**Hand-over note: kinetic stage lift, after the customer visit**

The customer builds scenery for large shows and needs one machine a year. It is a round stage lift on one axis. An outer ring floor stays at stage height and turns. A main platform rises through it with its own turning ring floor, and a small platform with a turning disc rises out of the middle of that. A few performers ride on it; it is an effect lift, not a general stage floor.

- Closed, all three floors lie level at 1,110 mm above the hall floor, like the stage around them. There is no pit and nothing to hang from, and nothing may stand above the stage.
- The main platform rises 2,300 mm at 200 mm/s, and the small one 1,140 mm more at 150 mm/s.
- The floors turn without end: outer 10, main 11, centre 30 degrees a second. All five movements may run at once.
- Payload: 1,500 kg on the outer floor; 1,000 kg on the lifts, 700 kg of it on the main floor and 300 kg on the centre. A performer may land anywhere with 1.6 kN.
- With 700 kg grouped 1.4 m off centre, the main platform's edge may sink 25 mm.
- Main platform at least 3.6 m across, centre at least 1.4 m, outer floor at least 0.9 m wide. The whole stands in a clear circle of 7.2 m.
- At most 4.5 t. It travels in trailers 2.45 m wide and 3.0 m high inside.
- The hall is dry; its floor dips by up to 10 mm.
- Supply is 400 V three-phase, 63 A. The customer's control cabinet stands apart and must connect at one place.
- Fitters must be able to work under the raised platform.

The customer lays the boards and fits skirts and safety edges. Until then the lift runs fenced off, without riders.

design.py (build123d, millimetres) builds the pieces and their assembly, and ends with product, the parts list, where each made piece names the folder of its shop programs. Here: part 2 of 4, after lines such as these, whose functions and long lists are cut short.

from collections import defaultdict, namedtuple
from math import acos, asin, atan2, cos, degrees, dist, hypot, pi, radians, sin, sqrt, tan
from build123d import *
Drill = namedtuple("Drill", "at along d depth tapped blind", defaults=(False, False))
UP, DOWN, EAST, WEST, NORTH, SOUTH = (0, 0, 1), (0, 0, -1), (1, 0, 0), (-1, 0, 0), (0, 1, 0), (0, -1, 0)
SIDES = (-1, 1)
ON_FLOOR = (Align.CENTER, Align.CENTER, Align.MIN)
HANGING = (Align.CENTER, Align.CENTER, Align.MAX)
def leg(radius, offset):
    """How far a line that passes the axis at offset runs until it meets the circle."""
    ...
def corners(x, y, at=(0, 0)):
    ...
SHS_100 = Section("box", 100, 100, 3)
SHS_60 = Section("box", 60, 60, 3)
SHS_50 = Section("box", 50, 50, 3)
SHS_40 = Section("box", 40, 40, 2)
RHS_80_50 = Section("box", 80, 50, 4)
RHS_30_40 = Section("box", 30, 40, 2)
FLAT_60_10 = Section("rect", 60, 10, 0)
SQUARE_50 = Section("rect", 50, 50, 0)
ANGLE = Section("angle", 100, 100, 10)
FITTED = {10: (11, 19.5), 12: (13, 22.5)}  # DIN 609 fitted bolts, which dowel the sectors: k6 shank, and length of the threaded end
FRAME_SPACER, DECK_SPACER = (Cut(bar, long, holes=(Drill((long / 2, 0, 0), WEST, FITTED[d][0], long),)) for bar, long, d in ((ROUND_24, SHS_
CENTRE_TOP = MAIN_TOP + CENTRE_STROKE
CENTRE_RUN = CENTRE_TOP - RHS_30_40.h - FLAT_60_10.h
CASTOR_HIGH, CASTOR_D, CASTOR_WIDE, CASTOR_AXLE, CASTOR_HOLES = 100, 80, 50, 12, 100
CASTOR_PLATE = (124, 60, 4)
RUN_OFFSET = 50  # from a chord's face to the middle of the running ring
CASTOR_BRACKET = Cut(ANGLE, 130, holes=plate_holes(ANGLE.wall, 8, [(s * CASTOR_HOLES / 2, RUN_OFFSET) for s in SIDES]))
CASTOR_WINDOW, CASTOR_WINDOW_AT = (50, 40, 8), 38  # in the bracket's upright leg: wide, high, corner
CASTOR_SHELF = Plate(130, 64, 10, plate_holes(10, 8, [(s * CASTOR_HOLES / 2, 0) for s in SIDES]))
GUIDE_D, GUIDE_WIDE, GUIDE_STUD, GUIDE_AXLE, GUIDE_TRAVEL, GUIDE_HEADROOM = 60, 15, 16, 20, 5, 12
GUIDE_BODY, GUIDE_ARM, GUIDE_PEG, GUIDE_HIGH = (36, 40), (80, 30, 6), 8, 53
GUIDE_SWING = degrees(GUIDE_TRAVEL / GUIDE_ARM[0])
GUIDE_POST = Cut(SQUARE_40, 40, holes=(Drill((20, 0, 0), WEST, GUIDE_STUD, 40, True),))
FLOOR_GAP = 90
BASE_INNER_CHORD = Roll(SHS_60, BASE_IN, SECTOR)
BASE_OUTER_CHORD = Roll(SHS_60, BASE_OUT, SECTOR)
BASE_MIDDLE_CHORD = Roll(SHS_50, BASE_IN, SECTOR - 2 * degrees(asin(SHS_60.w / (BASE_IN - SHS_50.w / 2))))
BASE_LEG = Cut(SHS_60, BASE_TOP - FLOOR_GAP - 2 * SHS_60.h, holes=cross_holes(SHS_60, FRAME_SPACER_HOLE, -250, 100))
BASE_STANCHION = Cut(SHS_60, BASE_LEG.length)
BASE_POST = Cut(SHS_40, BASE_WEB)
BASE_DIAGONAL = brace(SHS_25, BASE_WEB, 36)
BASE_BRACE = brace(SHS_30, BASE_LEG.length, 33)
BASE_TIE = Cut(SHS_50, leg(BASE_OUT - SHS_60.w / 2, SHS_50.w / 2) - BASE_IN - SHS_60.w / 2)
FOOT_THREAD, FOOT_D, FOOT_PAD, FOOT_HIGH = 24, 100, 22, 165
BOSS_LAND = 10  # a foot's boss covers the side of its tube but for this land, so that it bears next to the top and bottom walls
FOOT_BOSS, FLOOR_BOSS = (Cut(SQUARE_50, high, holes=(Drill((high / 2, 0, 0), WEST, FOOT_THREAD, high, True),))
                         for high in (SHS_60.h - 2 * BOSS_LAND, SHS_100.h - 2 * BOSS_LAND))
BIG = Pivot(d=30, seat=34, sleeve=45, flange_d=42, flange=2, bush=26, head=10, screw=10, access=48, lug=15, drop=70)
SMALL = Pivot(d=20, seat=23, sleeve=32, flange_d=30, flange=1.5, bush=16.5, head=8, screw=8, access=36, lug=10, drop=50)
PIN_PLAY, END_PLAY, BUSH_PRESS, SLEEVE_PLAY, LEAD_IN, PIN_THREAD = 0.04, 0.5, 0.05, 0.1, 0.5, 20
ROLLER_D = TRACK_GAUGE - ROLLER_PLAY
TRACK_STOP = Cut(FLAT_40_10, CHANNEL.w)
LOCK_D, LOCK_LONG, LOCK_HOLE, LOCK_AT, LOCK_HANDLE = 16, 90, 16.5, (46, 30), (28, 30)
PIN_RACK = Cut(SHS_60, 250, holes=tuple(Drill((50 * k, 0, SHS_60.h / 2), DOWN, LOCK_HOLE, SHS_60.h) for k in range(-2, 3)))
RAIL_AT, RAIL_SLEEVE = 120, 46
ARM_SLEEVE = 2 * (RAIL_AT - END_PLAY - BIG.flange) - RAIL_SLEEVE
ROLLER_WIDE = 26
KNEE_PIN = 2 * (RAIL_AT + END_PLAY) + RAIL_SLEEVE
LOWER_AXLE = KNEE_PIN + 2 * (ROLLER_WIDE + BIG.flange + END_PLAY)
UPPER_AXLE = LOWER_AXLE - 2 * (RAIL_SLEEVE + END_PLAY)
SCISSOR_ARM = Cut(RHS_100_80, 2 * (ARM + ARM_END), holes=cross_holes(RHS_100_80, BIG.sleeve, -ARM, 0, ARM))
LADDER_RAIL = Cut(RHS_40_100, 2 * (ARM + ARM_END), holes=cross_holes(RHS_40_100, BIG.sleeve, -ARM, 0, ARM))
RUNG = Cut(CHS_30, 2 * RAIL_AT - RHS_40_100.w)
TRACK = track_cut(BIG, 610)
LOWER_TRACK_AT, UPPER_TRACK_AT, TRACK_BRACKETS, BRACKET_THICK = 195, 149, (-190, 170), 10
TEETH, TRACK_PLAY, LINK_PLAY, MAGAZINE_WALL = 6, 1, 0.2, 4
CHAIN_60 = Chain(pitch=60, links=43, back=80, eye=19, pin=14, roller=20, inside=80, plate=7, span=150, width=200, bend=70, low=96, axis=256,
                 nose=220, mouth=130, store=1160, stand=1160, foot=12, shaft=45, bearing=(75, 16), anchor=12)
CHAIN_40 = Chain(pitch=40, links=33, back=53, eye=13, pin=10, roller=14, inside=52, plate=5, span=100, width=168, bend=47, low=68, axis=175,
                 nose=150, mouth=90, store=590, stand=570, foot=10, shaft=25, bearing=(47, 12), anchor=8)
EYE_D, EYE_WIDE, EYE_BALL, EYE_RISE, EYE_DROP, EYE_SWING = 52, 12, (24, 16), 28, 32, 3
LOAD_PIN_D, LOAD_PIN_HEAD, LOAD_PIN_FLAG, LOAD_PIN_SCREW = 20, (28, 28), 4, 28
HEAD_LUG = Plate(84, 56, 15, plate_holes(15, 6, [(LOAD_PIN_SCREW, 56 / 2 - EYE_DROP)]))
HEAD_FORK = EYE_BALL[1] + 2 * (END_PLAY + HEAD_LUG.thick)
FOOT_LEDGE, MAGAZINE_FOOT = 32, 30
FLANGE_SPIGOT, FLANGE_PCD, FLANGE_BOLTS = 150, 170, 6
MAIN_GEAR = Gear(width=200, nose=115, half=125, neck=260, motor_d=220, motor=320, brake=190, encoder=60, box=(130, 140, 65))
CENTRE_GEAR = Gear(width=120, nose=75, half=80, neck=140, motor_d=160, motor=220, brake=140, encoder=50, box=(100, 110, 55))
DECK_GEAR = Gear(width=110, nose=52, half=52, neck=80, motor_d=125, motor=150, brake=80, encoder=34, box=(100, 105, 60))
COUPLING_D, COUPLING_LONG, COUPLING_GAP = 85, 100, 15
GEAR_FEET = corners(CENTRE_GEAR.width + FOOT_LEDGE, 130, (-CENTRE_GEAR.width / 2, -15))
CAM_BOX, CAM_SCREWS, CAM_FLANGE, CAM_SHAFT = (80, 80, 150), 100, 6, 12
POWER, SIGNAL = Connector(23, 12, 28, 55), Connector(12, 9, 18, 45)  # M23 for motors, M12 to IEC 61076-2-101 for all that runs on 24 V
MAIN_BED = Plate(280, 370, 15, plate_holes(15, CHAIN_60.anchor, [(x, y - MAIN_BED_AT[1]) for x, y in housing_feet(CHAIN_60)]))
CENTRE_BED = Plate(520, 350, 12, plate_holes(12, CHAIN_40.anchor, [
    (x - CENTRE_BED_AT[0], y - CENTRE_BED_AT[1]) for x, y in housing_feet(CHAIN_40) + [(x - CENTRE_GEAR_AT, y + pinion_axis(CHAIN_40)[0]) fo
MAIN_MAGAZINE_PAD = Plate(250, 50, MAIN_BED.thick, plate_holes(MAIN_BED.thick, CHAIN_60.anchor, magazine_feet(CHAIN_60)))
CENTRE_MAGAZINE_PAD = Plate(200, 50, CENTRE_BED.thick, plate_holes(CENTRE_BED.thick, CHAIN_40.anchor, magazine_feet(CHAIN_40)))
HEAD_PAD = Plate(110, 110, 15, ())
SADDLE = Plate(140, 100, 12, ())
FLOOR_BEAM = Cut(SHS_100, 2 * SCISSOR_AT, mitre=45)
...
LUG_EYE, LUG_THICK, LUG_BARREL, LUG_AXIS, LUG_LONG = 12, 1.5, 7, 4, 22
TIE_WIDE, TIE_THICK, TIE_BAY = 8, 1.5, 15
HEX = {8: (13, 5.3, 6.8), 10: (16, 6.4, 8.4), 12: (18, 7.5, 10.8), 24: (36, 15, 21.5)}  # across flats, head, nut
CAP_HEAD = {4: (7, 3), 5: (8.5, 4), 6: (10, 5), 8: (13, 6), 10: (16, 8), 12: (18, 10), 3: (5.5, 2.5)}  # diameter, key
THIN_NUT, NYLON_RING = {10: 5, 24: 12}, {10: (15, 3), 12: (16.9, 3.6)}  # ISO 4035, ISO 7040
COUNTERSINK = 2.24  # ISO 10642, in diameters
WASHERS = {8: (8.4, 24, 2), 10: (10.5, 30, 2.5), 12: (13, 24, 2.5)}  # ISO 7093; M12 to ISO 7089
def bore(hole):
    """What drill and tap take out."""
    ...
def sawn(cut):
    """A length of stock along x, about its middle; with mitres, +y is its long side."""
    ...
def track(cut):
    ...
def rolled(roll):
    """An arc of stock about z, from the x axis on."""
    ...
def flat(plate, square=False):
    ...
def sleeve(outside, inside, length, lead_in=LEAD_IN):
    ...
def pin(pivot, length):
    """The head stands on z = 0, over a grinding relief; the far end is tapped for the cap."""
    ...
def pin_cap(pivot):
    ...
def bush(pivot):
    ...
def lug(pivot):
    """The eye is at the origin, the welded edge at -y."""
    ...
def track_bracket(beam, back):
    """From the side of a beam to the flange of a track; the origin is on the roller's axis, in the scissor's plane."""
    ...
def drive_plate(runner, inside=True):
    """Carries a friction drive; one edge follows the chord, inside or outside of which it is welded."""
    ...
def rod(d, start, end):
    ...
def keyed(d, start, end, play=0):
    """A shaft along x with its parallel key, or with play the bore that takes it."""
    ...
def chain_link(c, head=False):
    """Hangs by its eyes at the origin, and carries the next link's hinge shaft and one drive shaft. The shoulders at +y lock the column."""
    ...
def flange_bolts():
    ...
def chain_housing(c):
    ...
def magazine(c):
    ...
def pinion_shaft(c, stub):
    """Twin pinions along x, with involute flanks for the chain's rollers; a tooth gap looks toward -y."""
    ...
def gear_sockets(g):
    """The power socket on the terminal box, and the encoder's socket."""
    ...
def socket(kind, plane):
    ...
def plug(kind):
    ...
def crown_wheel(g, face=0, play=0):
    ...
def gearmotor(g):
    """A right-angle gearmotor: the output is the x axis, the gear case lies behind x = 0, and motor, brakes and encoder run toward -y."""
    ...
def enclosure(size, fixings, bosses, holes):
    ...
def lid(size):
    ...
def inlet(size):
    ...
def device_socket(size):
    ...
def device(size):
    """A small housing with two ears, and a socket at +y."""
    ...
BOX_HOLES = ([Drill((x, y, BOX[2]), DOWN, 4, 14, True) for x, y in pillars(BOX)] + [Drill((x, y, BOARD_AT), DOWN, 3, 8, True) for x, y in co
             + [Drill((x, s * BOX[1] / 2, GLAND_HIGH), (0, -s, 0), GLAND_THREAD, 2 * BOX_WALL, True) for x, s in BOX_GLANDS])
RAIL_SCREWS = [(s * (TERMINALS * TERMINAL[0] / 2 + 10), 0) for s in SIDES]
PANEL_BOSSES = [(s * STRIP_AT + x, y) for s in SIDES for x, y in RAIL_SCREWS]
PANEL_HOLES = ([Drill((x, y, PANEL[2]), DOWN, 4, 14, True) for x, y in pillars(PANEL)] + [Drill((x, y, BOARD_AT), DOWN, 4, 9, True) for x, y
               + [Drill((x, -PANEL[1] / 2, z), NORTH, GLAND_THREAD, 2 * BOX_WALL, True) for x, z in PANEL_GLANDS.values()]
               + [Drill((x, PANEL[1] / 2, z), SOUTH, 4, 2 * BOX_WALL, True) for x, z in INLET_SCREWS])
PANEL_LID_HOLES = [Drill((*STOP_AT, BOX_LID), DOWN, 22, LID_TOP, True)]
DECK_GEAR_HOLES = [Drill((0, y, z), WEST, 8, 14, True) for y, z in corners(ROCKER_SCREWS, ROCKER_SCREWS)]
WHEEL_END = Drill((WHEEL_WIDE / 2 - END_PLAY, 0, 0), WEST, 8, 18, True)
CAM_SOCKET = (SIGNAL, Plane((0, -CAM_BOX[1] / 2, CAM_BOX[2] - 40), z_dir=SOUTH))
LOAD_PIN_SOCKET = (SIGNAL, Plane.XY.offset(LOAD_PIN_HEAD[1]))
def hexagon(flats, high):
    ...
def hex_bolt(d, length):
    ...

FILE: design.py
def fitted_bolt(d, length):
    shank, thread = FITTED[d]
    with BuildPart() as bolt:
        Cylinder(shank / 2, length - thread, align=HANGING)
        chamfer(bolt.edges().sort_by(Axis.Z)[0], 0.4)
        add(hex_bolt(d, length))
    return bolt.part


def thin_nut(d):
    with BuildPart() as nut:
        add(hexagon(HEX[d][0], THIN_NUT[d]))
        Hole(d / 2)
    return nut.part


def nylon_nut(d):
    (flats, _, high), (ring, rise) = HEX[d], NYLON_RING[d]
    with BuildPart() as nut:
        add(hexagon(flats, high))
        Cylinder(ring / 2, high + rise, align=ON_FLOOR)
        chamfer(nut.edges().sort_by(Axis.Z)[-1], flats / 16)
        Hole(d / 2)
    return nut.part


def cable_tie(section):
    """Round a tube that lies along z, with a bay for the cables at +x."""
    with BuildPart() as tie:
        with BuildSketch():
            with Locations((TIE_BAY / 2, 0)):
                RectangleRounded(section.h + TIE_BAY + 2 * TIE_THICK, section.w + 2 * TIE_THICK, section.wall + TIE_THICK)
                RectangleRounded(section.h + TIE_BAY, section.w, section.wall, mode=Mode.SUBTRACT)
            with Locations((section.h / 2 + TIE_BAY, 0)):  # the head
                Rectangle(TIE_WIDE, TIE_WIDE, align=(Align.MIN, Align.CENTER))
        extrude(amount=TIE_WIDE)
    return tie.part


def cap_screw(d, length):
    with BuildPart() as screw:
        Cylinder(CAP_HEAD[d][0] / 2, d, align=ON_FLOOR)
        Cylinder(d / 2, length, align=HANGING)
        with BuildSketch(Plane.XY.offset(d)):
            RegularPolygon(CAP_HEAD[d][1] / 2, 6, major_radius=False)
        extrude(amount=-0.55 * d, mode=Mode.SUBTRACT)
    return screw.part


def countersunk_screw(d, length):
    with BuildPart() as screw:
        Cone(d / 2, COUNTERSINK * d / 2, (COUNTERSINK - 1) * d / 2, align=HANGING)
        Cylinder(d / 2, length, align=HANGING)
        with BuildSketch():
            RegularPolygon((d / 2 + 1) / 2, 6, major_radius=False)
        extrude(amount=-0.44 * d, mode=Mode.SUBTRACT)
    return screw.part


# Sawn members


def make_floor_beam():
    return sawn(FLOOR_BEAM)


def make_drive_beam():
    return sawn(DRIVE_BEAM)


def make_pivot_stub():
    return sawn(PIVOT_STUB)


def make_spoke():
    return sawn(SPOKE)


def make_rest_post():
    return sawn(REST_POST)


def make_foot_boss():
    return sawn(FOOT_BOSS)


def make_floor_boss():
    return sawn(FLOOR_BOSS)


def make_base_leg():
    return sawn(BASE_LEG)


def make_base_stanchion():
    return sawn(BASE_STANCHION)


def make_frame_spacer():
    return sawn(FRAME_SPACER)


def make_deck_spacer():
    return sawn(DECK_SPACER)


def make_base_post():
    return sawn(BASE_POST)


def make_base_diagonal():
    return sawn(BASE_DIAGONAL)


def make_base_brace():
    return sawn(BASE_BRACE)


def make_base_tie():
    return sawn(BASE_TIE)


def make_castor_bracket():
    with BuildPart() as bracket:
        add(sawn(CASTOR_BRACKET))
        with BuildSketch(Plane.XZ):
            with Locations((0, CASTOR_WINDOW_AT)):
                RectangleRounded(*CASTOR_WINDOW)
        extrude(amount=-ANGLE.wall, mode=Mode.SUBTRACT)
    return bracket.part


def make_guide_post():
    return sawn(GUIDE_POST)


def make_track():
    return track(TRACK)


def make_small_track():
    return track(SMALL_TRACK)


def make_track_stop():
    return sawn(TRACK_STOP)


def make_pin_rack():
    return sawn(PIN_RACK)


def make_cable_trough():
    return sawn(CABLE_TROUGH)


def make_track_packer():
    return sawn(TRACK_PACKER)


def make_centre_rest_post():
    return sawn(CENTRE_REST_POST)


def make_scissor_arm():
    return sawn(SCISSOR_ARM)


def make_ladder_rail():
    return sawn(LADDER_RAIL)


def make_rung():
    return sawn(RUNG)


def make_rim_post():
    return sawn(RIM_POST)


def make_rim_end_post():
    return sawn(RIM_END_POST)


def make_rim_diagonal():
    return sawn(RIM_DIAGONAL)


def make_corner_post():
    return sawn(CORNER_POST)


def make_core_chord():
    return sawn(CORE_CHORD)


def make_core_post():
    return sawn(CORE_POST)


def make_core_diagonal():
    return sawn(CORE_DIAGONAL)


def make_corner_chord():
    return sawn(CORNER_CHORD)


def make_column_post():
    return sawn(COLUMN_POST)


def make_corner_diagonal():
    return sawn(CORNER_DIAGONAL)


def make_scissor_beam():
    return sawn(SCISSOR_BEAM)


def make_beam_tie():
    return sawn(BEAM_TIE)


def make_hanger():
    return sawn(HANGER)


def make_hang_rail():
    return sawn(HANG_RAIL)


def make_hang_beam():
    return sawn(HANG_BEAM)


def make_hang_strut():
    return sawn(HANG_STRUT)


def make_bed_beam():
    return sawn(BED_BEAM)


def make_box_arm():
    return sawn(BOX_ARM)


def make_centre_arm():
    return sawn(CENTRE_ARM)


def make_arm_tie():
    return sawn(ARM_TIE)


def make_arm_brace():
    return sawn(ARM_BRACE)


def make_centre_post():
    return sawn(CENTRE_POST)


def make_end_beam():
    return sawn(END_BEAM)


def make_side_beam():
    return sawn(SIDE_BEAM)


def make_cross_beam():
    return sawn(CROSS_BEAM)


def make_outrigger():
    return sawn(OUTRIGGER)


def make_long_strut():
    return sawn(LONG_STRUT)


def make_short_strut():
    return sawn(SHORT_STRUT)


def make_centre_spoke():
    return sawn(CENTRE_SPOKE)


def make_outer_deck_bar():
    return sawn(OUTER_DECK_BAR)


def make_outer_end_bar():
    return sawn(OUTER_END_BAR)


def make_outer_short_bar():
    return sawn(OUTER_SHORT_BAR)


def make_outer_noggin():
    return sawn(OUTER_NOGGIN)


def make_outer_end_noggin():
    return sawn(OUTER_END_NOGGIN)


def make_main_deck_bar():
    return sawn(MAIN_DECK_BAR)


def make_main_end_bar():
    return sawn(MAIN_END_BAR)


def make_main_noggin():
    return sawn(MAIN_NOGGIN)


def make_main_end_noggin():
    return sawn(MAIN_END_NOGGIN)


# Rolled members


def make_base_inner_chord():
    return rolled(BASE_INNER_CHORD)


def make_base_outer_chord():
    return rolled(BASE_OUTER_CHORD)


def make_base_middle_chord():
    return rolled(BASE_MIDDLE_CHORD)


def make_rim_chord():
    return rolled(RIM_CHORD)


def make_centre_lower_ring():
    return rolled(CENTRE_LOWER_RING)


def make_centre_ring():
    return rolled(CENTRE_RING)


def make_centre_runner():
    return rolled(CENTRE_RUNNER)


def make_outer_deck_hoop():
    return rolled(OUTER_DECK_HOOP)


def make_outer_deck_rim():
    return rolled(OUTER_DECK_RIM)


def make_outer_drive_runner():
    return rolled(OUTER_DRIVE_RUNNER)


def make_outer_idle_runner():
    return rolled(OUTER_IDLE_RUNNER)


def make_main_deck_hoop():
    return rolled(MAIN_DECK_HOOP)


def make_main_deck_rim():
    return rolled(MAIN_DECK_RIM)


def make_main_drive_runner():
    return rolled(MAIN_DRIVE_RUNNER)


def make_main_idle_runner():
    return rolled(MAIN_IDLE_RUNNER)


# Plates


def make_main_bed():
    return flat(MAIN_BED)


def make_centre_bed():
    return flat(CENTRE_BED)


def make_main_magazine_pad():
    return flat(MAIN_MAGAZINE_PAD)


def make_centre_magazine_pad():
    return flat(CENTRE_MAGAZINE_PAD)


def make_head_pad():
    return flat(HEAD_PAD)


def make_saddle():
    return flat(SADDLE)


def make_rest_cap():
    return flat(REST_CAP)


def make_head_lug():
    with BuildPart() as part:
        add(flat(HEAD_LUG, square=True))
        fillet(part.edges().filter_by(Axis.Z).group_by(Axis.Y)[0], HEAD_LUG.thick)
        with Locations((0, HEAD_LUG.width / 2 - EYE_DROP)):
            Hole(LOAD_PIN_D / 2)
    return part.part


def make_splice_plate():
    with BuildPart() as part:
        add(flat(SPLICE_PLATE))
        with BuildSketch():
            with Locations(*[(SPLICE_PLATE.length / 2, s * (SPLICE_NECK + SPLICE_PLATE.width) / 2) for s in SIDES]):
                RectangleRounded(2 * (CORE_HIGH - SPLICE_LEDGE), SPLICE_PLATE.width, 2)
        extrude(amount=SPLICE_PLATE.thick, mode=Mode.SUBTRACT)
    return part.part


def make_splice_shim():
    return flat(SPLICE_SHIM)


def make_rim_hook():
    """Its nose hangs toward -y at the -x end."""
    with BuildPart() as hook:
        with BuildSketch() as outline:
            Rectangle(RIM_HOOK.length, RIM_HOOK.width, align=Align.MIN)
            Rectangle(HOOK_NOSE, HOOK_NOSE, align=(Align.MIN, Align.MAX))
            chamfer(outline.vertices().group_by(Axis.Y)[0], HOOK_NOSE / 4)
            fillet(outline.vertices().sort_by_distance((HOOK_NOSE, 0))[0], 2)
        extrude(amount=RIM_HOOK.thick)
    return hook.part


def make_device_plate():
    return flat(DEVICE_PLATE)


def make_clamp_pad():
    return flat(CLAMP_PAD)


def make_castor_shelf():
    return flat(CASTOR_SHELF)


def make_king_plate():
    return flat(KING_PLATE)


def make_box_plate():
    return flat(BOX_PLATE)


def make_box_tab():
    return flat(BOX_TAB)


def make_panel_plate():
    return flat(PANEL_PLATE)


def make_drive_lug():
    return flat(DRIVE_LUG, square=True)


def make_spring_tab():
    return flat(SPRING_TAB, square=True)


def make_sensor_tab():
    return flat(SENSOR_TAB, square=True)


def make_index_flag():
    return flat(INDEX_FLAG, square=True)


def make_earth_tab():
    return flat(EARTH_TAB, square=True)


def make_pivot_lug():
    return lug(BIG)


def make_small_lug():
    return lug(SMALL)


def make_lower_track_bracket():
    return track_bracket(SHS_100, LOWER_TRACK_AT)


def make_upper_track_bracket():
    return track_bracket(RHS_80_50, UPPER_TRACK_AT)


def make_outer_drive_plate():
    return drive_plate(OUTER_DRIVE_RUNNER, inside=False)


def make_main_drive_plate():
    return drive_plate(MAIN_DRIVE_RUNNER)


def make_centre_drive_plate():
    return drive_plate(CENTRE_RUNNER)


def make_spoke_pad():
    return flat(SPOKE_PAD, square=True)


def make_rocker():
    """Carries a revolve's gearmotor at the origin, between its pivot and its spring."""
    with BuildPart() as rocker:
        with BuildSketch():
            Circle(ROCKER_R)
            Rectangle(2 * ROCKER_REACH, ROCKER_ARM)
            Circle(ROCKER_SPIGOT / 2 + ROCKER_PLAY, mode=Mode.SUBTRACT)
            with GridLocations(ROCKER_SCREWS, ROCKER_SCREWS, 2, 2):
                Circle(4.5, mode=Mode.SUBTRACT)
            with Locations((PIVOT_Y, PIVOT_Z + WHEEL_D / 2)):
                Circle(ROCKER_EYE / 2)
                Rectangle(ROCKER_EYE, ROCKER_EYE, align=(Align.CENTER, Align.MAX))
                Circle(ROCKER_BORE / 2, mode=Mode.SUBTRACT)
        extrude(amount=ROCKER_THICK)
    return rocker.part


# Turned pieces, springs and the board


def make_arm_sleeve():
    return sleeve(BIG.sleeve - SLEEVE_PLAY, BIG.seat, ARM_SLEEVE)


def make_rail_sleeve():
    return sleeve(BIG.sleeve - SLEEVE_PLAY, BIG.d, RAIL_SLEEVE)


def make_plain_sleeve():
    return sleeve(SMALL.sleeve - SLEEVE_PLAY, SMALL.d, PLAIN_SLEEVE)


def make_bushed_sleeve():
    return sleeve(SMALL.sleeve - SLEEVE_PLAY, SMALL.seat, BUSHED_SLEEVE)


def make_king_pin():
    """Stands on the king plate; its seat is g6 for a 6205 bearing."""
    with BuildPart() as part:
        Cylinder(KING_SPIGOT / 2, KING_PLATE.thick, align=HANGING)
        Cylinder(KING_D / 2, KING_SHOULDER, align=ON_FLOOR)
        Cylinder(KING_SEAT / 2, KING_TOP, align=ON_FLOOR)
        rims = part.edges().filter_by(GeomType.CIRCLE).sort_by(Axis.Z)
        chamfer([rims[0], rims[-1]], LEAD_IN)
        add(bore(Drill((0, 0, KING_TOP), DOWN, 10, KING_THREAD, True, True)), mode=Mode.SUBTRACT)
    return part.part


def make_deck_hub():
    """Its seat is M7 for a 6205 bearing, and is finished once the spokes are welded on."""
    with BuildPart() as hub:
        Cylinder(HUB_D / 2, CENTRE_TOP - CENTRE_RUN, align=ON_FLOOR)
        with Locations((0, 0, CENTRE_TOP - CENTRE_RUN)):
            CounterBoreHole(HUB_SHOULDER / 2, HUB_SEAT / 2, RHS_30_40.h)
            Cylinder(HUB_CAP[0] / 2 + END_PLAY, HUB_CAP[1], align=HANGING, mode=Mode.SUBTRACT)
        rims = hub.edges().filter_by(GeomType.CIRCLE).group_by(Axis.Z)
        chamfer([*rims[0], *rims[-1], rims[-2].sort_by(SortBy.RADIUS)[0]], LEAD_IN)
        add([bore(hole) for hole in HUB_SCREWS], mode=Mode.SUBTRACT)
    return hub.part


def make_hub_cap():
    """Hangs from z = 0; its spigot hands the deck's load to the bearing's outer ring."""
    with BuildPart() as cap:
        Cylinder(HUB_CAP[0] / 2, HUB_CAP[1], align=HANGING)
        with BuildSketch(Plane.XY.offset(-HUB_CAP[1])):
            Circle(KING_BEARING[1] / 2 - HUB_CAP_PLAY)
            Circle(HUB_SHOULDER / 2, mode=Mode.SUBTRACT)
        extrude(amount=HUB_CAP[1] + KING_BEARING[2] + HUB_CAP_PLAY - RHS_30_40.h)
        rims = cap.edges().filter_by(GeomType.CIRCLE).group_by(Axis.Z)
        chamfer(rims[0] + rims[-1], LEAD_IN)
        with PolarLocations(HUB_SCREW_CIRCLE / 2, len(HUB_SCREWS)):
            CounterSinkHole(4.5, COUNTERSINK * 4, counter_sink_angle=90)
    return cap.part


def make_knee_pin():
    return pin(BIG, KNEE_PIN)


def make_lower_axle():
    return pin(BIG, LOWER_AXLE)


def make_upper_axle():
    return pin(BIG, UPPER_AXLE)


def make_small_pin():
    return pin(SMALL, SMALL_PIN)


def make_pin_cap():
    return pin_cap(BIG)


def make_small_pin_cap():
    return pin_cap(SMALL)


def make_track_roller():
    return sleeve(ROLLER_D, BIG.seat, ROLLER_WIDE)


def make_small_roller():
    return sleeve(ROLLER_D, SMALL.seat, BUSHED_SLEEVE)


def make_rocker_bush():
    """Bolted against the lug; the rocker swings on it, under its collar."""
    with BuildPart() as part:
        Cylinder(ROCKER_COLLAR[0] / 2, ROCKER_COLLAR[1], align=ON_FLOOR)
        Cylinder((ROCKER_BORE - 2 * PIN_PLAY) / 2, ROCKER_THICK + 2 * ROCKER_PLAY, align=HANGING)
        rims = part.edges().filter_by(GeomType.CIRCLE).sort_by(Axis.Z)
        chamfer([rims[0], rims[-1]], LEAD_IN)
        Hole(ROCKER_HOLE / 2)
    return part.part


def make_spring_seat():
    """The spring stands on z = 0, round the spigot."""
    with BuildPart() as part:
        Cylinder(SEAT_FLANGE[0] / 2, SEAT_FLANGE[1], align=ON_FLOOR)
        Cylinder(SEAT_SPIGOT[0] / 2, SEAT_SPIGOT[1], align=HANGING)
        rims = part.edges().filter_by(GeomType.CIRCLE).sort_by(Axis.Z)
        chamfer([rims[0], rims[-1]], LEAD_IN)
        Hole(SEAT_HOLE / 2)
    return part.part


def make_drive_spring():
    return sleeve(SPRING_D, SPRING_D - 2 * DRIVE_SPRING[0], SPRING_FITTED, 0)


def make_signal_board():
    with BuildPart() as board:
        with BuildSketch():
            Rectangle(*BOARD[:2])
            with GridLocations(*BOARD_HOLES, 2, 2):
                Circle(1.6, mode=Mode.SUBTRACT)
        extrude(amount=BOARD[2])
    return board.part


# Bought units


def make_main_link():
    return chain_link(CHAIN_60)


def make_main_chain_head():
    return chain_link(CHAIN_60, head=True)


def make_main_chain_housing():
    return chain_housing(CHAIN_60)


def make_main_magazine():
    return magazine(CHAIN_60)


def make_main_pinion():
    return pinion_shaft(CHAIN_60, 95)


def make_main_pinion_bearing():
    return sleeve(CHAIN_60.bearing[0], CHAIN_60.shaft + 0.1, CHAIN_60.bearing[1])

def make_centre_link():
    return chain_link(CHAIN_40)


def make_centre_chain_head():
    return chain_link(CHAIN_40, head=True)


def make_centre_chain_housing():
    return chain_housing(CHAIN_40)


def make_centre_magazine():
    return magazine(CHAIN_40)


def make_centre_pinion():
    return pinion_shaft(CHAIN_40, 59)


def make_centre_pinion_bearing():
    return sleeve(CHAIN_40.bearing[0], CHAIN_40.shaft + 0.1, CHAIN_40.bearing[1])


def make_main_gearmotor():
    with BuildPart() as unit:
        add(gearmotor(MAIN_GEAR))
        add(rod(FLANGE_SPIGOT - 0.1, (0, 0, 0), (3, 0, 0)))
        add(rod(70.1, (3, 0, 0), (10 - MAIN_GEAR.width, 0, 0)), mode=Mode.SUBTRACT)
        add(crown_wheel(MAIN_GEAR, 0, LINK_PLAY), mode=Mode.SUBTRACT)
        add([rod(11, (0, y, z), (-MAIN_GEAR.width, y, z)) for y, z in flange_bolts()], mode=Mode.SUBTRACT)
    return unit.part


def make_main_gear_output():
    with BuildPart() as hollow:
        add(rod(70, (-1, 0, 0), (10.1 - MAIN_GEAR.width, 0, 0)))
        add(crown_wheel(MAIN_GEAR))
        add(keyed(CHAIN_60.shaft, -MAIN_GEAR.width, 0, PIN_PLAY), mode=Mode.SUBTRACT)
    return hollow.part


def make_centre_gearmotor():
    g = CENTRE_GEAR
    with BuildPart() as unit:
        add(gearmotor(g))
        with Locations((-g.width / 2, -15, -CHAIN_40.axis)):
            Box(g.width, 170, CHAIN_40.axis - g.half / 2, align=ON_FLOOR)
            Box(g.width + 2 * FOOT_LEDGE, 170, CHAIN_40.foot, align=ON_FLOOR)
            with Locations(*[(0, 170 / 2, (k + 0.25) * g.half / 4) for k in range(1, 5)]):  # the nose's ribs go on down the foot
                Box(0.7 * g.width, 6, g.half / 8, mode=Mode.SUBTRACT)
        add([rod(9, (x, y, -CHAIN_40.axis), (x, y, -g.half)) for x, y in GEAR_FEET], mode=Mode.SUBTRACT)
        add(rod(40.1, (0, 0, 0), (10 - g.width, 0, 0)), mode=Mode.SUBTRACT)
        add(crown_wheel(g, 0, LINK_PLAY), mode=Mode.SUBTRACT)
    return unit.part


def make_centre_gear_output():
    with BuildPart() as shaft:
        add(rod(40, (COUPLING_GAP, 0, 0), (10.1 - CENTRE_GEAR.width, 0, 0)))
        add(crown_wheel(CENTRE_GEAR))
        add(keyed(CHAIN_40.shaft, COUPLING_GAP, 59))
    return shaft.part


def make_coupling():
    with BuildPart() as coupling:
        add(rod(0.7 * COUPLING_D, (-COUPLING_LONG / 2, 0, 0), (COUPLING_LONG / 2, 0, 0)))
        add(rod(COUPLING_D, (-COUPLING_LONG / 4, 0, 0), (COUPLING_LONG / 4, 0, 0)))
        add([keyed(CHAIN_40.shaft, side * 6, side * COUPLING_LONG / 2, PIN_PLAY) for side in SIDES], mode=Mode.SUBTRACT)
    return coupling.part


def make_revolve_gearmotor():
    with BuildPart() as unit:
        add(gearmotor(DECK_GEAR))
        add(rod(ROCKER_SPIGOT, (0, 0, 0), (3, 0, 0)))
        add(rod(30.1, (3, 0, 0), (10 - DECK_GEAR.width, 0, 0)), mode=Mode.SUBTRACT)
        add(crown_wheel(DECK_GEAR, 0, LINK_PLAY), mode=Mode.SUBTRACT)
        add([bore(hole) for hole in DECK_GEAR_HOLES], mode=Mode.SUBTRACT)
    return unit.part


def make_revolve_gear_output():
    """The origin is the middle of the friction wheel."""
    with BuildPart() as shaft:
        add(rod(30, (-WHEEL_WIDE / 2, 0, 0), (ROCKER_AT - ROCKER_THICK + 10.1 - DECK_GEAR.width, 0, 0)))
        add(crown_wheel(DECK_GEAR, ROCKER_AT - ROCKER_THICK))
        add(keyed(WHEEL_SHAFT, -WHEEL_WIDE / 2, WHEEL_END.at[0]))
        add(bore(WHEEL_END), mode=Mode.SUBTRACT)
    return shaft.part


def make_friction_wheel():
    with BuildPart() as wheel:
        add(rod(WHEEL_D, (-WHEEL_WIDE / 2, 0, 0), (WHEEL_WIDE / 2, 0, 0)))
        chamfer(wheel.edges().filter_by(GeomType.CIRCLE), 3)
        add(keyed(WHEEL_SHAFT, -WHEEL_WIDE / 2, WHEEL_WIDE / 2, PIN_PLAY), mode=Mode.SUBTRACT)
    return wheel.part


def make_cam_switch():
    with BuildPart() as case:
        with BuildSketch():
            RectangleRounded(CAM_SCREWS + 20, CAM_BOX[1], 8)
            with GridLocations(CAM_SCREWS, 0, 2, 1):
                Circle(3.3, mode=Mode.SUBTRACT)
        extrude(amount=CAM_FLANGE)
        Cylinder(CAM_BOX[0] / 3, CAM_BOX[2] / 3, align=ON_FLOOR)
        with BuildSketch(Plane.XY.offset(CAM_BOX[2])):
            RectangleRounded(*CAM_BOX[:2], 12)
        extrude(amount=-2 * CAM_BOX[2] / 3)
        add(socket(*CAM_SOCKET))
        Cylinder(CAM_SHAFT / 2 + 0.05, 40.1, align=ON_FLOOR, mode=Mode.SUBTRACT)
    return case.part


def make_cam_switch_shaft():
    with BuildPart() as shaft:
        Cylinder(CAM_SHAFT / 2, 11, align=HANGING)
        Box(CAM_SHAFT, CAM_SHAFT / 2, 11, align=HANGING, mode=Mode.INTERSECT)
        Cylinder(CAM_SHAFT / 2, 40, align=ON_FLOOR)
    return shaft.part


def make_castor_fork():
    axle, cheek = CASTOR_HIGH - CASTOR_D / 2, CASTOR_WIDE / 2 + END_PLAY
    with BuildPart() as fork:
        with BuildSketch(Plane.XZ.offset(cheek)):
            Polygon((-38, 0), (38, 0), (12, axle + 12), (-12, axle + 12), align=None)
        extrude(amount=CASTOR_PLATE[2])
        mirror(about=Plane.XZ)
        Box(*CASTOR_PLATE, align=ON_FLOOR)
        with GridLocations(CASTOR_HOLES, 0, 2, 1):
            Hole(4.5)
        add(rod(CASTOR_AXLE, (0, -cheek - 7, axle), (0, cheek + 7, axle)))
    return fork.part


def make_castor_wheel():
    return sleeve(CASTOR_D, CASTOR_AXLE + 0.1, CASTOR_WIDE, 2)


def make_guide_stud():
    """The tensioner's body with its rubber spring: it is turned until the arm presses at mid travel, and clamped by its centre bolt. Its peg stops the arm."""
    (wide, high), (reach, _, thick) = GUIDE_BODY, GUIDE_ARM
    collar = high + thick + 2 * LINK_PLAY
    with BuildPart() as stud:
        with BuildSketch():
            SlotCenterPoint((reach / 4, 0), (reach / 2, 0), wide)
        extrude(amount=high)
        Cylinder(GUIDE_STUD / 2, 20, align=HANGING)
        Cylinder(GUIDE_AXLE / 2, collar, align=ON_FLOOR)
        add(rod(GUIDE_PEG, (reach / 2, 0, 0), (reach / 2, 0, collar)))
        with Locations((0, 0, collar)):
            add(hexagon(24, 10))
    return stud.part


def make_guide_arm():
    reach, wide, thick = GUIDE_ARM
    low = GUIDE_BODY[1] + LINK_PLAY
    with BuildPart() as arm:
        with BuildSketch(Plane.XY.offset(low)):
            SlotCenterPoint((reach / 2, 0), (reach, 0), wide)
            Circle(GUIDE_AXLE / 2 + 0.05, mode=Mode.SUBTRACT)
            with Locations((reach / 2, 0)):
                Circle((GUIDE_PEG + GUIDE_TRAVEL) / 2, mode=Mode.SUBTRACT)
        extrude(amount=thick)
        add(rod(GUIDE_AXLE + 6, (reach, 0, low), (reach, 0, GUIDE_HIGH - LINK_PLAY)))
        add(rod(GUIDE_AXLE, (reach, 0, low), (reach, 0, GUIDE_HIGH + GUIDE_WIDE)))
        add(rod(GUIDE_AXLE + 6, (reach, 0, GUIDE_HIGH + GUIDE_WIDE - 2), (reach, 0, GUIDE_HIGH + GUIDE_WIDE)))
    return arm.part


def make_guide_roller():
    with BuildPart() as wheel:
        add(sleeve(GUIDE_D, GUIDE_AXLE + 0.1, GUIDE_WIDE, 1))
        with Locations((0, 0, GUIDE_WIDE)):
            Cylinder(GUIDE_AXLE / 2 + 4, 2 + LINK_PLAY, align=HANGING, mode=Mode.SUBTRACT)
    return wheel.part


def make_load_pin():
    """Its head stands on z = 0; the flag keeps it in the lugs, and turned to the load."""
    with BuildPart() as part:
        Cylinder((LOAD_PIN_D - PIN_PLAY) / 2, HEAD_FORK + 2, align=HANGING)
        chamfer(part.edges().sort_by(Axis.Z)[0], 2 * LEAD_IN)
        Cylinder(LOAD_PIN_HEAD[0] / 2, LOAD_PIN_HEAD[1], align=ON_FLOOR)
        with BuildSketch():
            SlotCenterPoint((LOAD_PIN_SCREW / 2, 0), (LOAD_PIN_SCREW, 0), LOAD_PIN_D)
            with Locations((LOAD_PIN_SCREW, 0)):
                Circle(3.3, mode=Mode.SUBTRACT)
        extrude(amount=LOAD_PIN_FLAG)
        add(socket(*LOAD_PIN_SOCKET))
    return part.part


def make_locking_pin():
    with BuildPart() as part:
        Cylinder(LOCK_D / 2, LOCK_LONG, align=HANGING)
        Cylinder(LOCK_HANDLE[0] / 2, LOCK_HANDLE[1], align=ON_FLOOR)
        rims = part.edges().filter_by(GeomType.CIRCLE).sort_by(Axis.Z)
        chamfer([rims[0], rims[-1]], 2 * LEAD_IN)
    return part.part


def make_levelling_foot():
    with BuildPart() as foot:
        with BuildSketch(Plane.XZ):
            Polygon((0, 0), (FOOT_D / 2, 0), (FOOT_D / 2, FOOT_PAD / 3), (FOOT_THREAD, FOOT_PAD), (0, FOOT_PAD), align=None)
        revolve(axis=Axis.Z)
        with Locations((0, 0, FOOT_PAD)):
            add(hexagon(30, 14))
        Cylinder(FOOT_THREAD / 2, FOOT_HIGH, align=ON_FLOOR)
    return foot.part


def make_buffer():
    with BuildPart() as buffer:
        Cylinder(BUFFER_D / 2, BUFFER_HIGH, align=ON_FLOOR)
        Cylinder(5, REST_CAP.thick, align=HANGING)
    return buffer.part


def make_bush():
    return bush(BIG)


def make_small_bush():
    return bush(SMALL)


def make_king_bearing_inner():
    return sleeve(33.6, KING_BEARING[0], KING_BEARING[2], 0)


def make_king_bearing_outer():
    return sleeve(KING_BEARING[1], 33.7, KING_BEARING[2], 0.3)


def make_junction_box():
    return enclosure(BOX, [(0, s * BOX_FIXINGS / 2) for s in SIDES], corners(*BOARD_HOLES), BOX_HOLES)


def make_junction_box_lid():
    return lid(BOX)


def make_connector_box():
    with BuildPart() as box:
        add(enclosure(PANEL, corners(*PANEL_FIXINGS), PANEL_BOSSES, PANEL_HOLES))
        Box(BOX_WALL, *PANEL[1:], align=ON_FLOOR)  # the partition
        for size in INLETS.values():
            with Locations((size.at, PANEL[1] / 2, PANEL[2] / 2)):
                Box(size.window, 6 * BOX_WALL, INLET_WINDOW, mode=Mode.SUBTRACT)
    return box.part


def make_connector_box_lid():
    with BuildPart() as part:
        add(lid(PANEL))
        add([bore(hole) for hole in PANEL_LID_HOLES], mode=Mode.SUBTRACT)
    return part.part


def make_inlet():
    return inlet(INLETS["Inlet"])


def make_brake_inlet():
    return inlet(INLETS["Brake inlet"])


def make_encoder_inlet():
    return inlet(INLETS["Encoder inlet"])


def make_control_inlet():
    return inlet(INLETS["Control inlet"])


def make_terminal_strip():
    pitch, long, high = TERMINAL
    with BuildPart() as strip:
        Box(TERMINALS * pitch + 40, 35, 2, align=ON_FLOOR)  # rail to EN 60715
        with Locations(*RAIL_SCREWS):
            Hole(2.25)
        for level in range(3):
            Box(TERMINALS * pitch, long * (1 - level / 4), high * (level + 1) / 3, align=ON_FLOOR)
    return strip.part


def make_pit_stop():
    return device(PIT_STOP)


def make_pit_stop_knob():
    with BuildPart() as knob:
        add(make_stop_button())
        split(bisect_by=Plane.XY)
    return knob.part


def make_height_sensor():
    with BuildPart() as sensor:
        add(device(HEIGHT_SENSOR))
        with Locations((0, -HEIGHT_SENSOR[1] / 2, HEIGHT_SENSOR[2] / 2)):  # the window that looks at the floor
            Box(0.6 * HEIGHT_SENSOR[0], 4, 0.6 * HEIGHT_SENSOR[2], mode=Mode.SUBTRACT)
    return sensor.part


def make_cable_clamp():
    with BuildPart() as clamp:
        Box(*CLAMP, align=ON_FLOOR)
        with Locations(*CLAMP_SCREWS):
            Hole(2.75)
        add([rod(d + 1, *[(x, s * CLAMP[1], CLAMP[2] / 2) for s in SIDES]) for x, d in LOOP_LEADS.values()], mode=Mode.SUBTRACT)
    return clamp.part


def make_stop_button():
    with BuildPart() as button:
        with BuildSketch(Plane.XZ):
            Polygon((0, -40), (10, -40), (10, -12), (11, -12), (11, 0), (15, 0), (15, 18), (20, 20), (20, 28), (12, 33), (0, 34), align=None)
        revolve(axis=Axis.Z)
    return button.part


def make_gland():
    with BuildPart() as gland:
        add(hexagon(24, 18))
        Cylinder(11, GLAND_LONG, align=ON_FLOOR)
        chamfer(gland.edges().sort_by(Axis.Z)[-1], 3)
        Cylinder(GLAND_THREAD / 2, 8, align=HANGING)
        Hole(GLAND_BORE / 2)
    return gland.part


def make_screen_gland():
    with BuildPart() as gland:
        with BuildSketch():
            RegularPolygon(11, 6, major_radius=False)
        extrude(amount=GLAND_LONG - 6)
        Cylinder(GLAND_THREAD / 2, GLAND_LONG, align=ON_FLOOR)
        Cylinder(GLAND_THREAD / 2, 8, align=HANGING)
        Hole(GLAND_BORE / 2)
    return gland.part


def make_blanking_plug():
    with BuildPart() as plug:
        add(hexagon(24, 4))
        Cylinder(GLAND_THREAD / 2, 8, align=HANGING)
    return plug.part


def make_cable_lug():
    with BuildPart() as part:
        with BuildSketch():
            Circle(LUG_EYE / 2)
            Rectangle(LUG_EYE, LUG_BARREL / 2, align=(Align.MIN, Align.CENTER))
            Circle(3.2, mode=Mode.SUBTRACT)
        extrude(amount=LUG_THICK)
        add(rod(LUG_BARREL, (LUG_EYE - 3, 0, LUG_AXIS), (LUG_LONG, 0, LUG_AXIS)))
    return part.part


def make_long_cable_tie():
    return cable_tie(SHS_60)


def make_short_cable_tie():
    return cable_tie(SHS_50)


def make_small_cable_tie():
    return cable_tie(SHS_40)


def make_plug():
    return plug(POWER)


def make_signal_plug():
    return plug(SIGNAL)


def make_index_sensor():
    with BuildPart() as sensor:
        add(hexagon(17, 4))
        add(rod(SENSOR_D, (0, 0, SENSOR_PROUD - SENSOR_LONG), (0, 0, SENSOR_PROUD)))
    return sensor.part


def make_sensor_nut():
    with BuildPart() as nut:
        add(hexagon(18, 6))
        Hole(SENSOR_D / 2)
    return nut.part


def make_washer_m8():
    return sleeve(WASHERS[8][1], WASHERS[8][0], WASHERS[8][2], 0)


def make_washer_m10():
    return sleeve(WASHERS[10][1], WASHERS[10][0], WASHERS[10][2], 0)


def make_washer_m12():
    return sleeve(WASHERS[12][1], WASHERS[12][0], WASHERS[12][2], 0)


# Standard fasteners


def make_fitted_bolt_m12x145():
    return fitted_bolt(12, 145)


def make_bolt_m12x80():
    return hex_bolt(12, 80)


def make_bolt_m12x30():
    return hex_bolt(12, 30)


def make_fitted_bolt_m10x75():
    return fitted_bolt(10, 75)


def make_bolt_m10x120():
    return hex_bolt(10, 120)


def make_bolt_m8x20():
    return hex_bolt(8, 20)


def make_bolt_m8x16():
    return hex_bolt(8, 16)


def make_screw_m12x30():
    return cap_screw(12, 30)


def make_screw_m12x25():
    return cap_screw(12, 25)


def make_screw_m10x220():
    return cap_screw(10, 220)


def make_screw_m10x25():
    return cap_screw(10, 25)


def make_screw_m8x20():
    return cap_screw(8, 20)


def make_screw_m8x12():
    return cap_screw(8, 12)


def make_screw_m6x16():
    return cap_screw(6, 16)


def make_screw_m6x8():
    return cap_screw(6, 8)


def make_screw_m5x25():
    return cap_screw(5, 25)


def make_screw_m5x10():
    return cap_screw(5, 10)


def make_screw_m4x20():
    return cap_screw(4, 20)


def make_screw_m4x12():
    return cap_screw(4, 12)


def make_screw_m4x10():
    return cap_screw(4, 10)


def make_screw_m3x8():
    return cap_screw(3, 8)


def make_countersunk_m10x25():
    return countersunk_screw(10, 25)


def make_countersunk_m8x20():
    return countersunk_screw(8, 20)


def make_nut_m10():
    return nylon_nut(10)


def make_nut_m12():
    return nylon_nut(12)


def make_locknut_m10():
    return thin_nut(10)


def make_locknut_m24():
    return thin_nut(24)


# Where the copies stand, what joins them, and the order in which they go together

places, bodies = defaultdict(list), defaultdict(list, base=[])
joins, joints, loops, couples, springs, stops, outlets = [], [], [], [], [], [], {}
UPRIGHT, ACROSS, REVERSED, INVERTED = Rot(0, -90, 0), Rot(0, 0, 90), Rot(0, 0, 180), Rot(180, 0, 0)


def point(spot, x=0, y=0, z=0):
    return list((spot * Pos(x, y, z)).position)


def heading(spot, way=UP):
    return [round(v, 6) for v in (spot * Pos(*way)).position - spot.position]


def place_of(copy):
    piece, number = copy.rsplit("-", 1)
    return places[piece][int(number) - 1]


def polar(radius, angle, z):
    return Rot(0, 0, angle) * Pos(radius, 0, z)


def sideways(y, side=1):
    """A round piece at y, with its own +z toward that side."""
    return Pos(0, y, 0) * Rot(-90 * side, 0, 0)


def sloped(cut, side=1):
    """A diagonal that rises toward +x or -x."""
    return Rot(0, 0, 90 - 90 * side) * Rot(0, -90 - cut.bevel, 0)


def run_of(cut):
    return cut.length * sin(radians(-cut.bevel))


def in_bay(cut, radius, angle, z, side):
    return polar(leg(radius, run_of(cut) / 2), angle, z) * ACROSS * sloped(cut, side)


class Unit:
    """A sub-assembly, laid out in its own frame. Its weldment is finished, reamed and painted before anything is fitted to it."""

    def __init__(self, name, body, frame=Location()):
        self.name, self.body, self.frame, self.welding, self.steps = name, body, frame, [], []

    def copy(self, piece, spot, body=None):
        places[piece].append(self.frame * spot)
        name = f"{piece}-{len(places[piece])}"
        bodies[body or self.body].append(name)
        return name

    def step(self, names, way=UP, travel=200, welded=False):
        stage = self.welding if welded or not (self.welding or self.steps) else self.steps
        stage.append({"put": names, "from": heading(self.frame, way), "travel": travel})

    def put(self, piece, spot, way=UP, weld=(), body=None, travel=200):
        name = self.copy(piece, spot, body)
        self.step([name], way, travel, bool(weld))
        joins.extend([name, other, "weld"] for other in weld)  # MAG fillet and butt welds
        return name

    def fit(self, piece, *spots, weld=(), press=None, body=None, travel=150):
        """Pieces that go in along their own axis."""
        names = [self.copy(piece, spot, body) for spot in spots]
        self.step(names, heading(spots[0]), travel, bool(weld))
        joins.extend([name, other, "weld"] for name in names for other in weld)
        joins.extend([name, press, "press"] for name in names if press)
        return names[0]

    def spacers(self, piece, member, cut):
        """Welds a spacer through each bolt hole of a member."""
        spot = self.frame.inverse() * place_of(member)
        for hole in cut.holes:
            seat = spot * Plane(hole.at, x_dir=hole.along, z_dir=EAST).location * Pos(hole.depth / 2, 0)
            self.put(piece, seat, heading(seat, WEST), [member], travel=hole.depth + 20)

    def take(self, unit, way=UP, travel=600):
        self.steps.append({"group": unit.name, "steps": unit.welding + unit.steps})
        self.step(["@" + unit.name], way, travel)

    def detour(self, before=None, after=None):
        """Gives the last step one more straight move, nearer to its place or further out."""
        step = self.steps[-1]
        way, travel = step.pop("from"), step.pop("travel")
        step["path"] = [move for move in (before, [travel * v for v in way], after) if move]

    def hinge(self, moves, on, spot, axis=UP, **more):
        spot = self.frame * spot
        joints.append({"name": moves, "type": "hinge", "on": on, "moves": moves, "at": point(spot), "axis": heading(spot, axis), **more})

    def bolt(self, bolt, nut, spot, grip, body=None):
        self.fit(bolt, spot * sideways(grip / 2), body=body)
        self.fit(nut, spot * sideways(-grip / 2, -1), body=body, travel=40)

    def plug(self, name, spot, port, body=None):
        kind, face = port
        self.fit("Plug" if kind is POWER else "Signal plug", spot * face.location, body=body, travel=20)
        outlets[name] = (body or self.body, self.frame * spot * face.offset(kind.long).location)


lift = Unit("lift", "base")
RUNNERS = {"outer": (OUTER_SPLICE, 90), "main": (MAIN_SPLICE, 90), "centre": (15, 180)}  # first seam, and the arc of a segment
revolve_motors = defaultdict(list)


def segment(ring, level, spot):
    """The copy of a deck's ring that lies at a spot."""
    (x, y, _), (splice, arc) = point(spot), RUNNERS[level]
    return f"{ring}-{int((degrees(atan2(y, x)) - splice) % 360 // arc) + 1}"


def castor(unit, spot):
    body, axle = f"castor {len(places['Castor wheel']) + 1}", spot * Pos(0, 0, CASTOR_HIGH - CASTOR_D / 2)
    unit.step([unit.copy("Castor fork", spot), unit.copy("Castor wheel", axle * sideways(-CASTOR_WIDE / 2), body)])
    unit.fit("Screw M8x12", *[spot * Pos(s * CASTOR_HOLES / 2, 0, CASTOR_PLATE[2]) for s in SIDES])
    unit.hinge(body, unit.body, axle, NORTH)


def bracket_castor(unit, spot, chord, face=None):
    """spot lies under the running ring, +x toward the chord; face is the radius of the chord where that is hollow."""
    sag = face - leg(face, CASTOR_BRACKET.length / 2) if face else 0
    unit.put("Castor bracket", spot * Pos(RUN_OFFSET - sag, 0, -CASTOR_HIGH - ANGLE.wall) * ACROSS, weld=[chord])
    castor(unit, spot * Pos(-sag, 0, -CASTOR_HIGH) * ACROSS)


def guide(unit, angle, member, level, ring, face, side, top):
    """A sprung side roller that centres a ring deck; it bears on the ring's face from outside (side 1) or from inside."""
    body, radius, reach = f"side roller {len(places['Guide roller']) + 1}", face + side * GUIDE_D / 2, GUIDE_ARM[0]
    spot = polar(radius, angle, top - BAR.h - GUIDE_HEADROOM - GUIDE_WIDE - GUIDE_HIGH)
    unit.put("Guide post", spot * Pos(0, 0, -GUIDE_POST.length / 2) * UPRIGHT, weld=[member])
    spot = spot * Rot(0, 0, 90 + degrees(asin(reach / 2 / radius)))
    axle, give = spot * Pos(reach, 0, GUIDE_HIGH), -side * GUIDE_SWING
    fixed, arm, wheel = unit.copy("Guide stud", spot), unit.copy("Guide arm", spot, body + " arm"), unit.copy("Guide roller", axle, body)
    unit.step([fixed, arm, wheel])
    unit.hinge(body + " arm", unit.body, spot * Pos(0, 0, GUIDE_BODY[1]), range=sorted([0, give]))
    unit.hinge(body, body + " arm", axle)
    pair = [wheel, segment(ring, level, unit.frame * axle)]
    if side > 0:
        couples.append({"follows": body, "drive": f"{level} deck", "ratio": -2 * face / GUIDE_D, "between": pair, "friction": True})
    stops.extend([{"joint": body + " arm", "at": 0, "between": pair}, {"joint": body + " arm", "at": give, "between": [arm, fixed]}])


def friction_drive(unit, spot, chord, level, ring):
    """A gearmotor on a rocker, whose spring presses the wheel up against the running ring."""
    name = f"{level} revolve {len(revolve_motors[level]) + 1}"
    rocker_body, wheel_body = name + " rocker", name + " wheel"
    under, axle, facing = DRIVE_PLATE_TOP - DRIVE_PLATE_THICK, spot * Pos(0, 0, -WHEEL_D / 2), Plane.YZ.location
    plate = unit.put(f"{level.title()} drive plate", spot * Pos(0, 0, under), weld=[chord])
    pivot = spot * Pos(0, PIVOT_Y, PIVOT_Z)
    unit.put("Drive lug", pivot * Pos(ROCKER_AT + ROCKER_PLAY, 0, 0) * facing, heading(spot, WEST), [plate], travel=60)
    drive = Unit(name, rocker_body, unit.frame * axle)
    back = Pos(ROCKER_AT - ROCKER_THICK, 0, 0)
    rocker = drive.put("Rocker", back * facing)
    drive.put("Spring tab", Pos(*SPRING_AT, SPRING_TOP + WHEEL_D / 2), EAST, [rocker])
    motor = [drive.copy("Revolve gearmotor", back * Rot(90, 0, 0)), drive.copy("Revolve gear output", Pos(), wheel_body)]
    drive.step(motor, WEST)
    drive.fit("Bolt M8x20", *[Pos(ROCKER_AT, y, z) * facing for y, z in corners(ROCKER_SCREWS, ROCKER_SCREWS)])
    wheel = drive.put("Friction wheel", Pos(), EAST, body=wheel_body)
    drive.fit("Washer M8", Pos(WHEEL_WIDE / 2, 0, 0) * facing, body=wheel_body)
    drive.fit("Bolt M8x16", Pos(WHEEL_WIDE / 2 + WASHERS[8][2], 0, 0) * facing, body=wheel_body)
    for lead, port in zip(("motor", "encoder"), gear_sockets(DECK_GEAR)):
        drive.plug(f"{name} {lead}", back * Rot(90, 0, 0), port)
    unit.take(drive, heading(spot, WEST), 70)
    unit.fit("Rocker bush", pivot * back * Pos(-ROCKER_PLAY, 0, 0) * UPRIGHT, travel=40)
    unit.fit("Bolt M12x30", pivot * back * Pos(-ROCKER_PLAY - ROCKER_COLLAR[1], 0, 0) * UPRIGHT, travel=50)
    seat = spot * Pos(*SPRING_AT, SPRING_TOP) * INVERTED
    unit.put("Locknut M10", spot * Pos(*SPRING_AT, under) * INVERTED, heading(spot, SOUTH), travel=45)
    unit.put("Nut M10", spot * Pos(*SPRING_AT, SPRING_TOP + SPRING_TAB.thick + RISE_STOP[level]), heading(spot, SOUTH), travel=45)
    spring = unit.fit("Drive spring", seat, travel=60)
    unit.fit("Spring seat", seat * Pos(0, 0, SPRING_FITTED), travel=40)
    unit.fit("Bolt M10x120", seat * Pos(0, 0, SPRING_FITTED + SEAT_FLANGE[1]), travel=130)
    springs.append({"copy": spring, "from": [rocker_body, point(unit.frame * seat)], "to": [unit.body, point(unit.frame * seat, z=SPRING_FITTED)]})
    unit.hinge(rocker_body, unit.body, pivot * back, EAST, range=[0, ROCKER_SWING])
    drive.hinge(wheel_body, rocker_body, Pos(), EAST)
    (x, y, _), (u, v, _), runner = point(drive.frame), heading(drive.frame, EAST), segment(ring, level, drive.frame)
    couples.append({"follows": wheel_body, "drive": f"{level} deck", "ratio": round(-2 * (x * u + y * v) / WHEEL_D, 2), "between": [wheel, runner], "friction": True})
    stops.extend([{"joint": rocker_body, "at": 0, "between": couples[-1]["between"]}, {"joint": rocker_body, "at": ROCKER_SWING, "between": [rocker, plate]}])
    revolve_motors[level].append(motor)


def index_sensor(unit, spot, chord, level, face=None):
    """Sees the deck's flag once a turn, which takes the friction wheel's slip out of the count."""
    sag = face - leg(face, SENSOR_TAB.width / 2) if face else 0
    tip = FLAT_60_10.h - INDEX_FLAG.thick - SENSOR_GAP[level]
    tab = spot * Pos(RUN_OFFSET - sag - SENSOR_TAB.length / 2, 0, tip - SENSOR_PROUD - SENSOR_TAB.thick)
    unit.put("Sensor tab", tab, weld=[chord])
    eye_at = tab * Pos(SENSOR_TAB.holes[0].at)
    unit.fit("Index sensor", eye_at)
    unit.fit("Sensor nut", eye_at * INVERTED * Pos(0, 0, SENSOR_TAB.thick))
    outlets[f"{level} index"] = (unit.body, unit.frame * eye_at * INVERTED * Pos(0, 0, SENSOR_LONG - SENSOR_PROUD))


def earth_point(unit, spot, member, *wires):
    """spot is on the member's side face, +x away from it."""
    tab = spot * Pos(EARTH_TAB.length / 2, 0, -EARTH_TAB.thick / 2)
    unit.put("Earth tab", tab, heading(spot, EAST), [member], travel=40)
    for name, hole, s in zip(wires, EARTH_TAB.holes, SIDES):
        if not name:
            continue
        seat = tab * Pos(hole.at) * Rot(0, 0, 90 * s)
        unit.fit("Cable lug", seat, travel=20)
        unit.fit("Screw M6x8", seat * Pos(0, 0, LUG_THICK), travel=20)
        outlets[name] = (unit.body, unit.frame * seat * Pos(LUG_LONG, 0, LUG_AXIS) * Plane.YZ.location)


def mount(unit, name, pieces, size, spot, member):
    """A pit stop or sensor, screwed to a plate on a member."""
    unit.fit("Device plate", spot, weld=[member])
    seat = spot * Pos(0, 0, DEVICE_PLATE.thick)
    unit.step([unit.copy(piece, seat * Pos(0, 0, z)) for piece, z in zip(pieces, (0, size[2]))], heading(seat))
    unit.fit("Screw M5x10", *[seat * Pos(x, y, DEVICE_FLANGE[2]) for x, y in DEVICE_SCREWS])
    unit.plug(name, seat, device_socket(size))


def loop_clamp(unit, name, spot, member):
    """Takes the weight of the cable loop off the plugs; spot is on the member's face, +z away from it."""
    unit.fit("Clamp pad", spot, weld=[member], travel=40)
    seat = spot * Pos(0, 0, CLAMP_PAD.thick)
    unit.fit("Cable clamp", seat, travel=40)
    unit.fit("Screw M5x25", *[seat * Pos(x, y, CLAMP[2]) for x, y in CLAMP_SCREWS], travel=40)
    outlets[name] = (unit.body, unit.frame * seat * Pos(0, 0, CLAMP[2] / 2))


def cable_ties(piece, member, bay, *along):
    """Ties round a member; bay is the side on which the cables lie."""
    body, axis = next(name for name, copies in bodies.items() if member in copies), Vector(heading(place_of(member), EAST))
    for x in along:
        spot = Plane(point(place_of(member), x), x_dir=axis.cross(Vector(bay)).cross(axis), z_dir=axis)
        name = lift.copy(piece, spot.location, body)
        lift.steps.append({"put": [name], "in_place": "tied"})
        joins.append([name, member, "tie"])


def head_fork(unit, spot, pad):
    """Two lugs under a pad, for a chain's eye; spot is on the pad's underside."""
    for x in (-HEAD_FORK / 2, HEAD_FORK / 2 - HEAD_LUG.thick):
        unit.put("Head lug", spot * Pos(x, 0, -HEAD_LUG.width / 2) * Plane.YZ.location, DOWN, [pad], travel=60)


def rest(unit, piece, cut, spot, members):
    """A post with a buffer, on which a closed platform lies level."""
    post = unit.put(piece, spot * Pos(0, 0, cut.length / 2) * UPRIGHT, weld=members)
    unit.put("Rest cap", spot * Pos(0, 0, cut.length), weld=[post])
    unit.fit("Buffer", spot * Pos(0, 0, cut.length + REST_CAP.thick))


def foot(unit, spot, member):
    """spot is on the floor under the member's side face, +x away from it."""
    spot = spot * Pos(SQUARE_50.w / 2, 0, 0)
    top = FLOOR_GAP + BOSS_LAND + FOOT_BOSS.length
    unit.put("Foot boss", spot * Pos(0, 0, top - FOOT_BOSS.length / 2) * UPRIGHT, weld=[member])
    unit.put("Levelling foot", spot, DOWN)
    unit.fit("Locknut M24", spot * Pos(0, 0, top))


def floor_foot(unit, spot, member):
    """A foot of the floor frame; its locknut is run on first, and bears under the boss."""
    spot, low = spot * Pos(SQUARE_50.w / 2, 0, 0), FLOOR_GAP + BOSS_LAND
    unit.put("Floor boss", spot * Pos(0, 0, low + FLOOR_BOSS.length / 2) * UPRIGHT, weld=[member])
    stem = Unit(f"floor foot {len(places['Floor boss'])}", unit.body, unit.frame * spot)
    stem.put("Levelling foot", Pos())
    stem.fit("Locknut M24", Pos(0, 0, low - THIN_NUT[FOOT_THREAD]))
    unit.take(stem, DOWN, 200)


def hinge_path(c, top):
    """The chain's hinges as (y, z), from the head at height top: down, round the quarter turn, along the magazine and back."""
    turn, run = pi * c.bend / 2, c.store - c.bend

    def at(s):
        if s <= 0:
            return 0, c.low + c.bend - s
        if s <= turn:
            return c.bend * (cos(s / c.bend) - 1), c.low + c.bend * (1 - sin(s / c.bend))
        s -= turn + run
        if s <= 0:
            return -c.store - s, c.low
        if s <= 2 * turn:
            return -c.store - c.bend * sin(s / c.bend), c.low + c.bend * (1 - cos(s / c.bend))
        return s - 2 * turn - c.store, c.low + 2 * c.bend

    s = c.low + c.bend - top
    hinges = [at(s)]
    for _ in range(c.links + 1):
        for _ in range(12):
            s += c.pitch - dist(at(s), hinges[-1])
        hinges.append(at(s))
    return hinges


def link_bends(c, top):
    """The angle at each hinge."""
    path = hinge_path(c, top)
    leans = [degrees(atan2(b[0] - a[0], a[1] - b[1])) for a, b in zip(path, path[1:])]
    return [(b - a + 180) % 360 - 180 for a, b in zip(leans, leans[1:])]
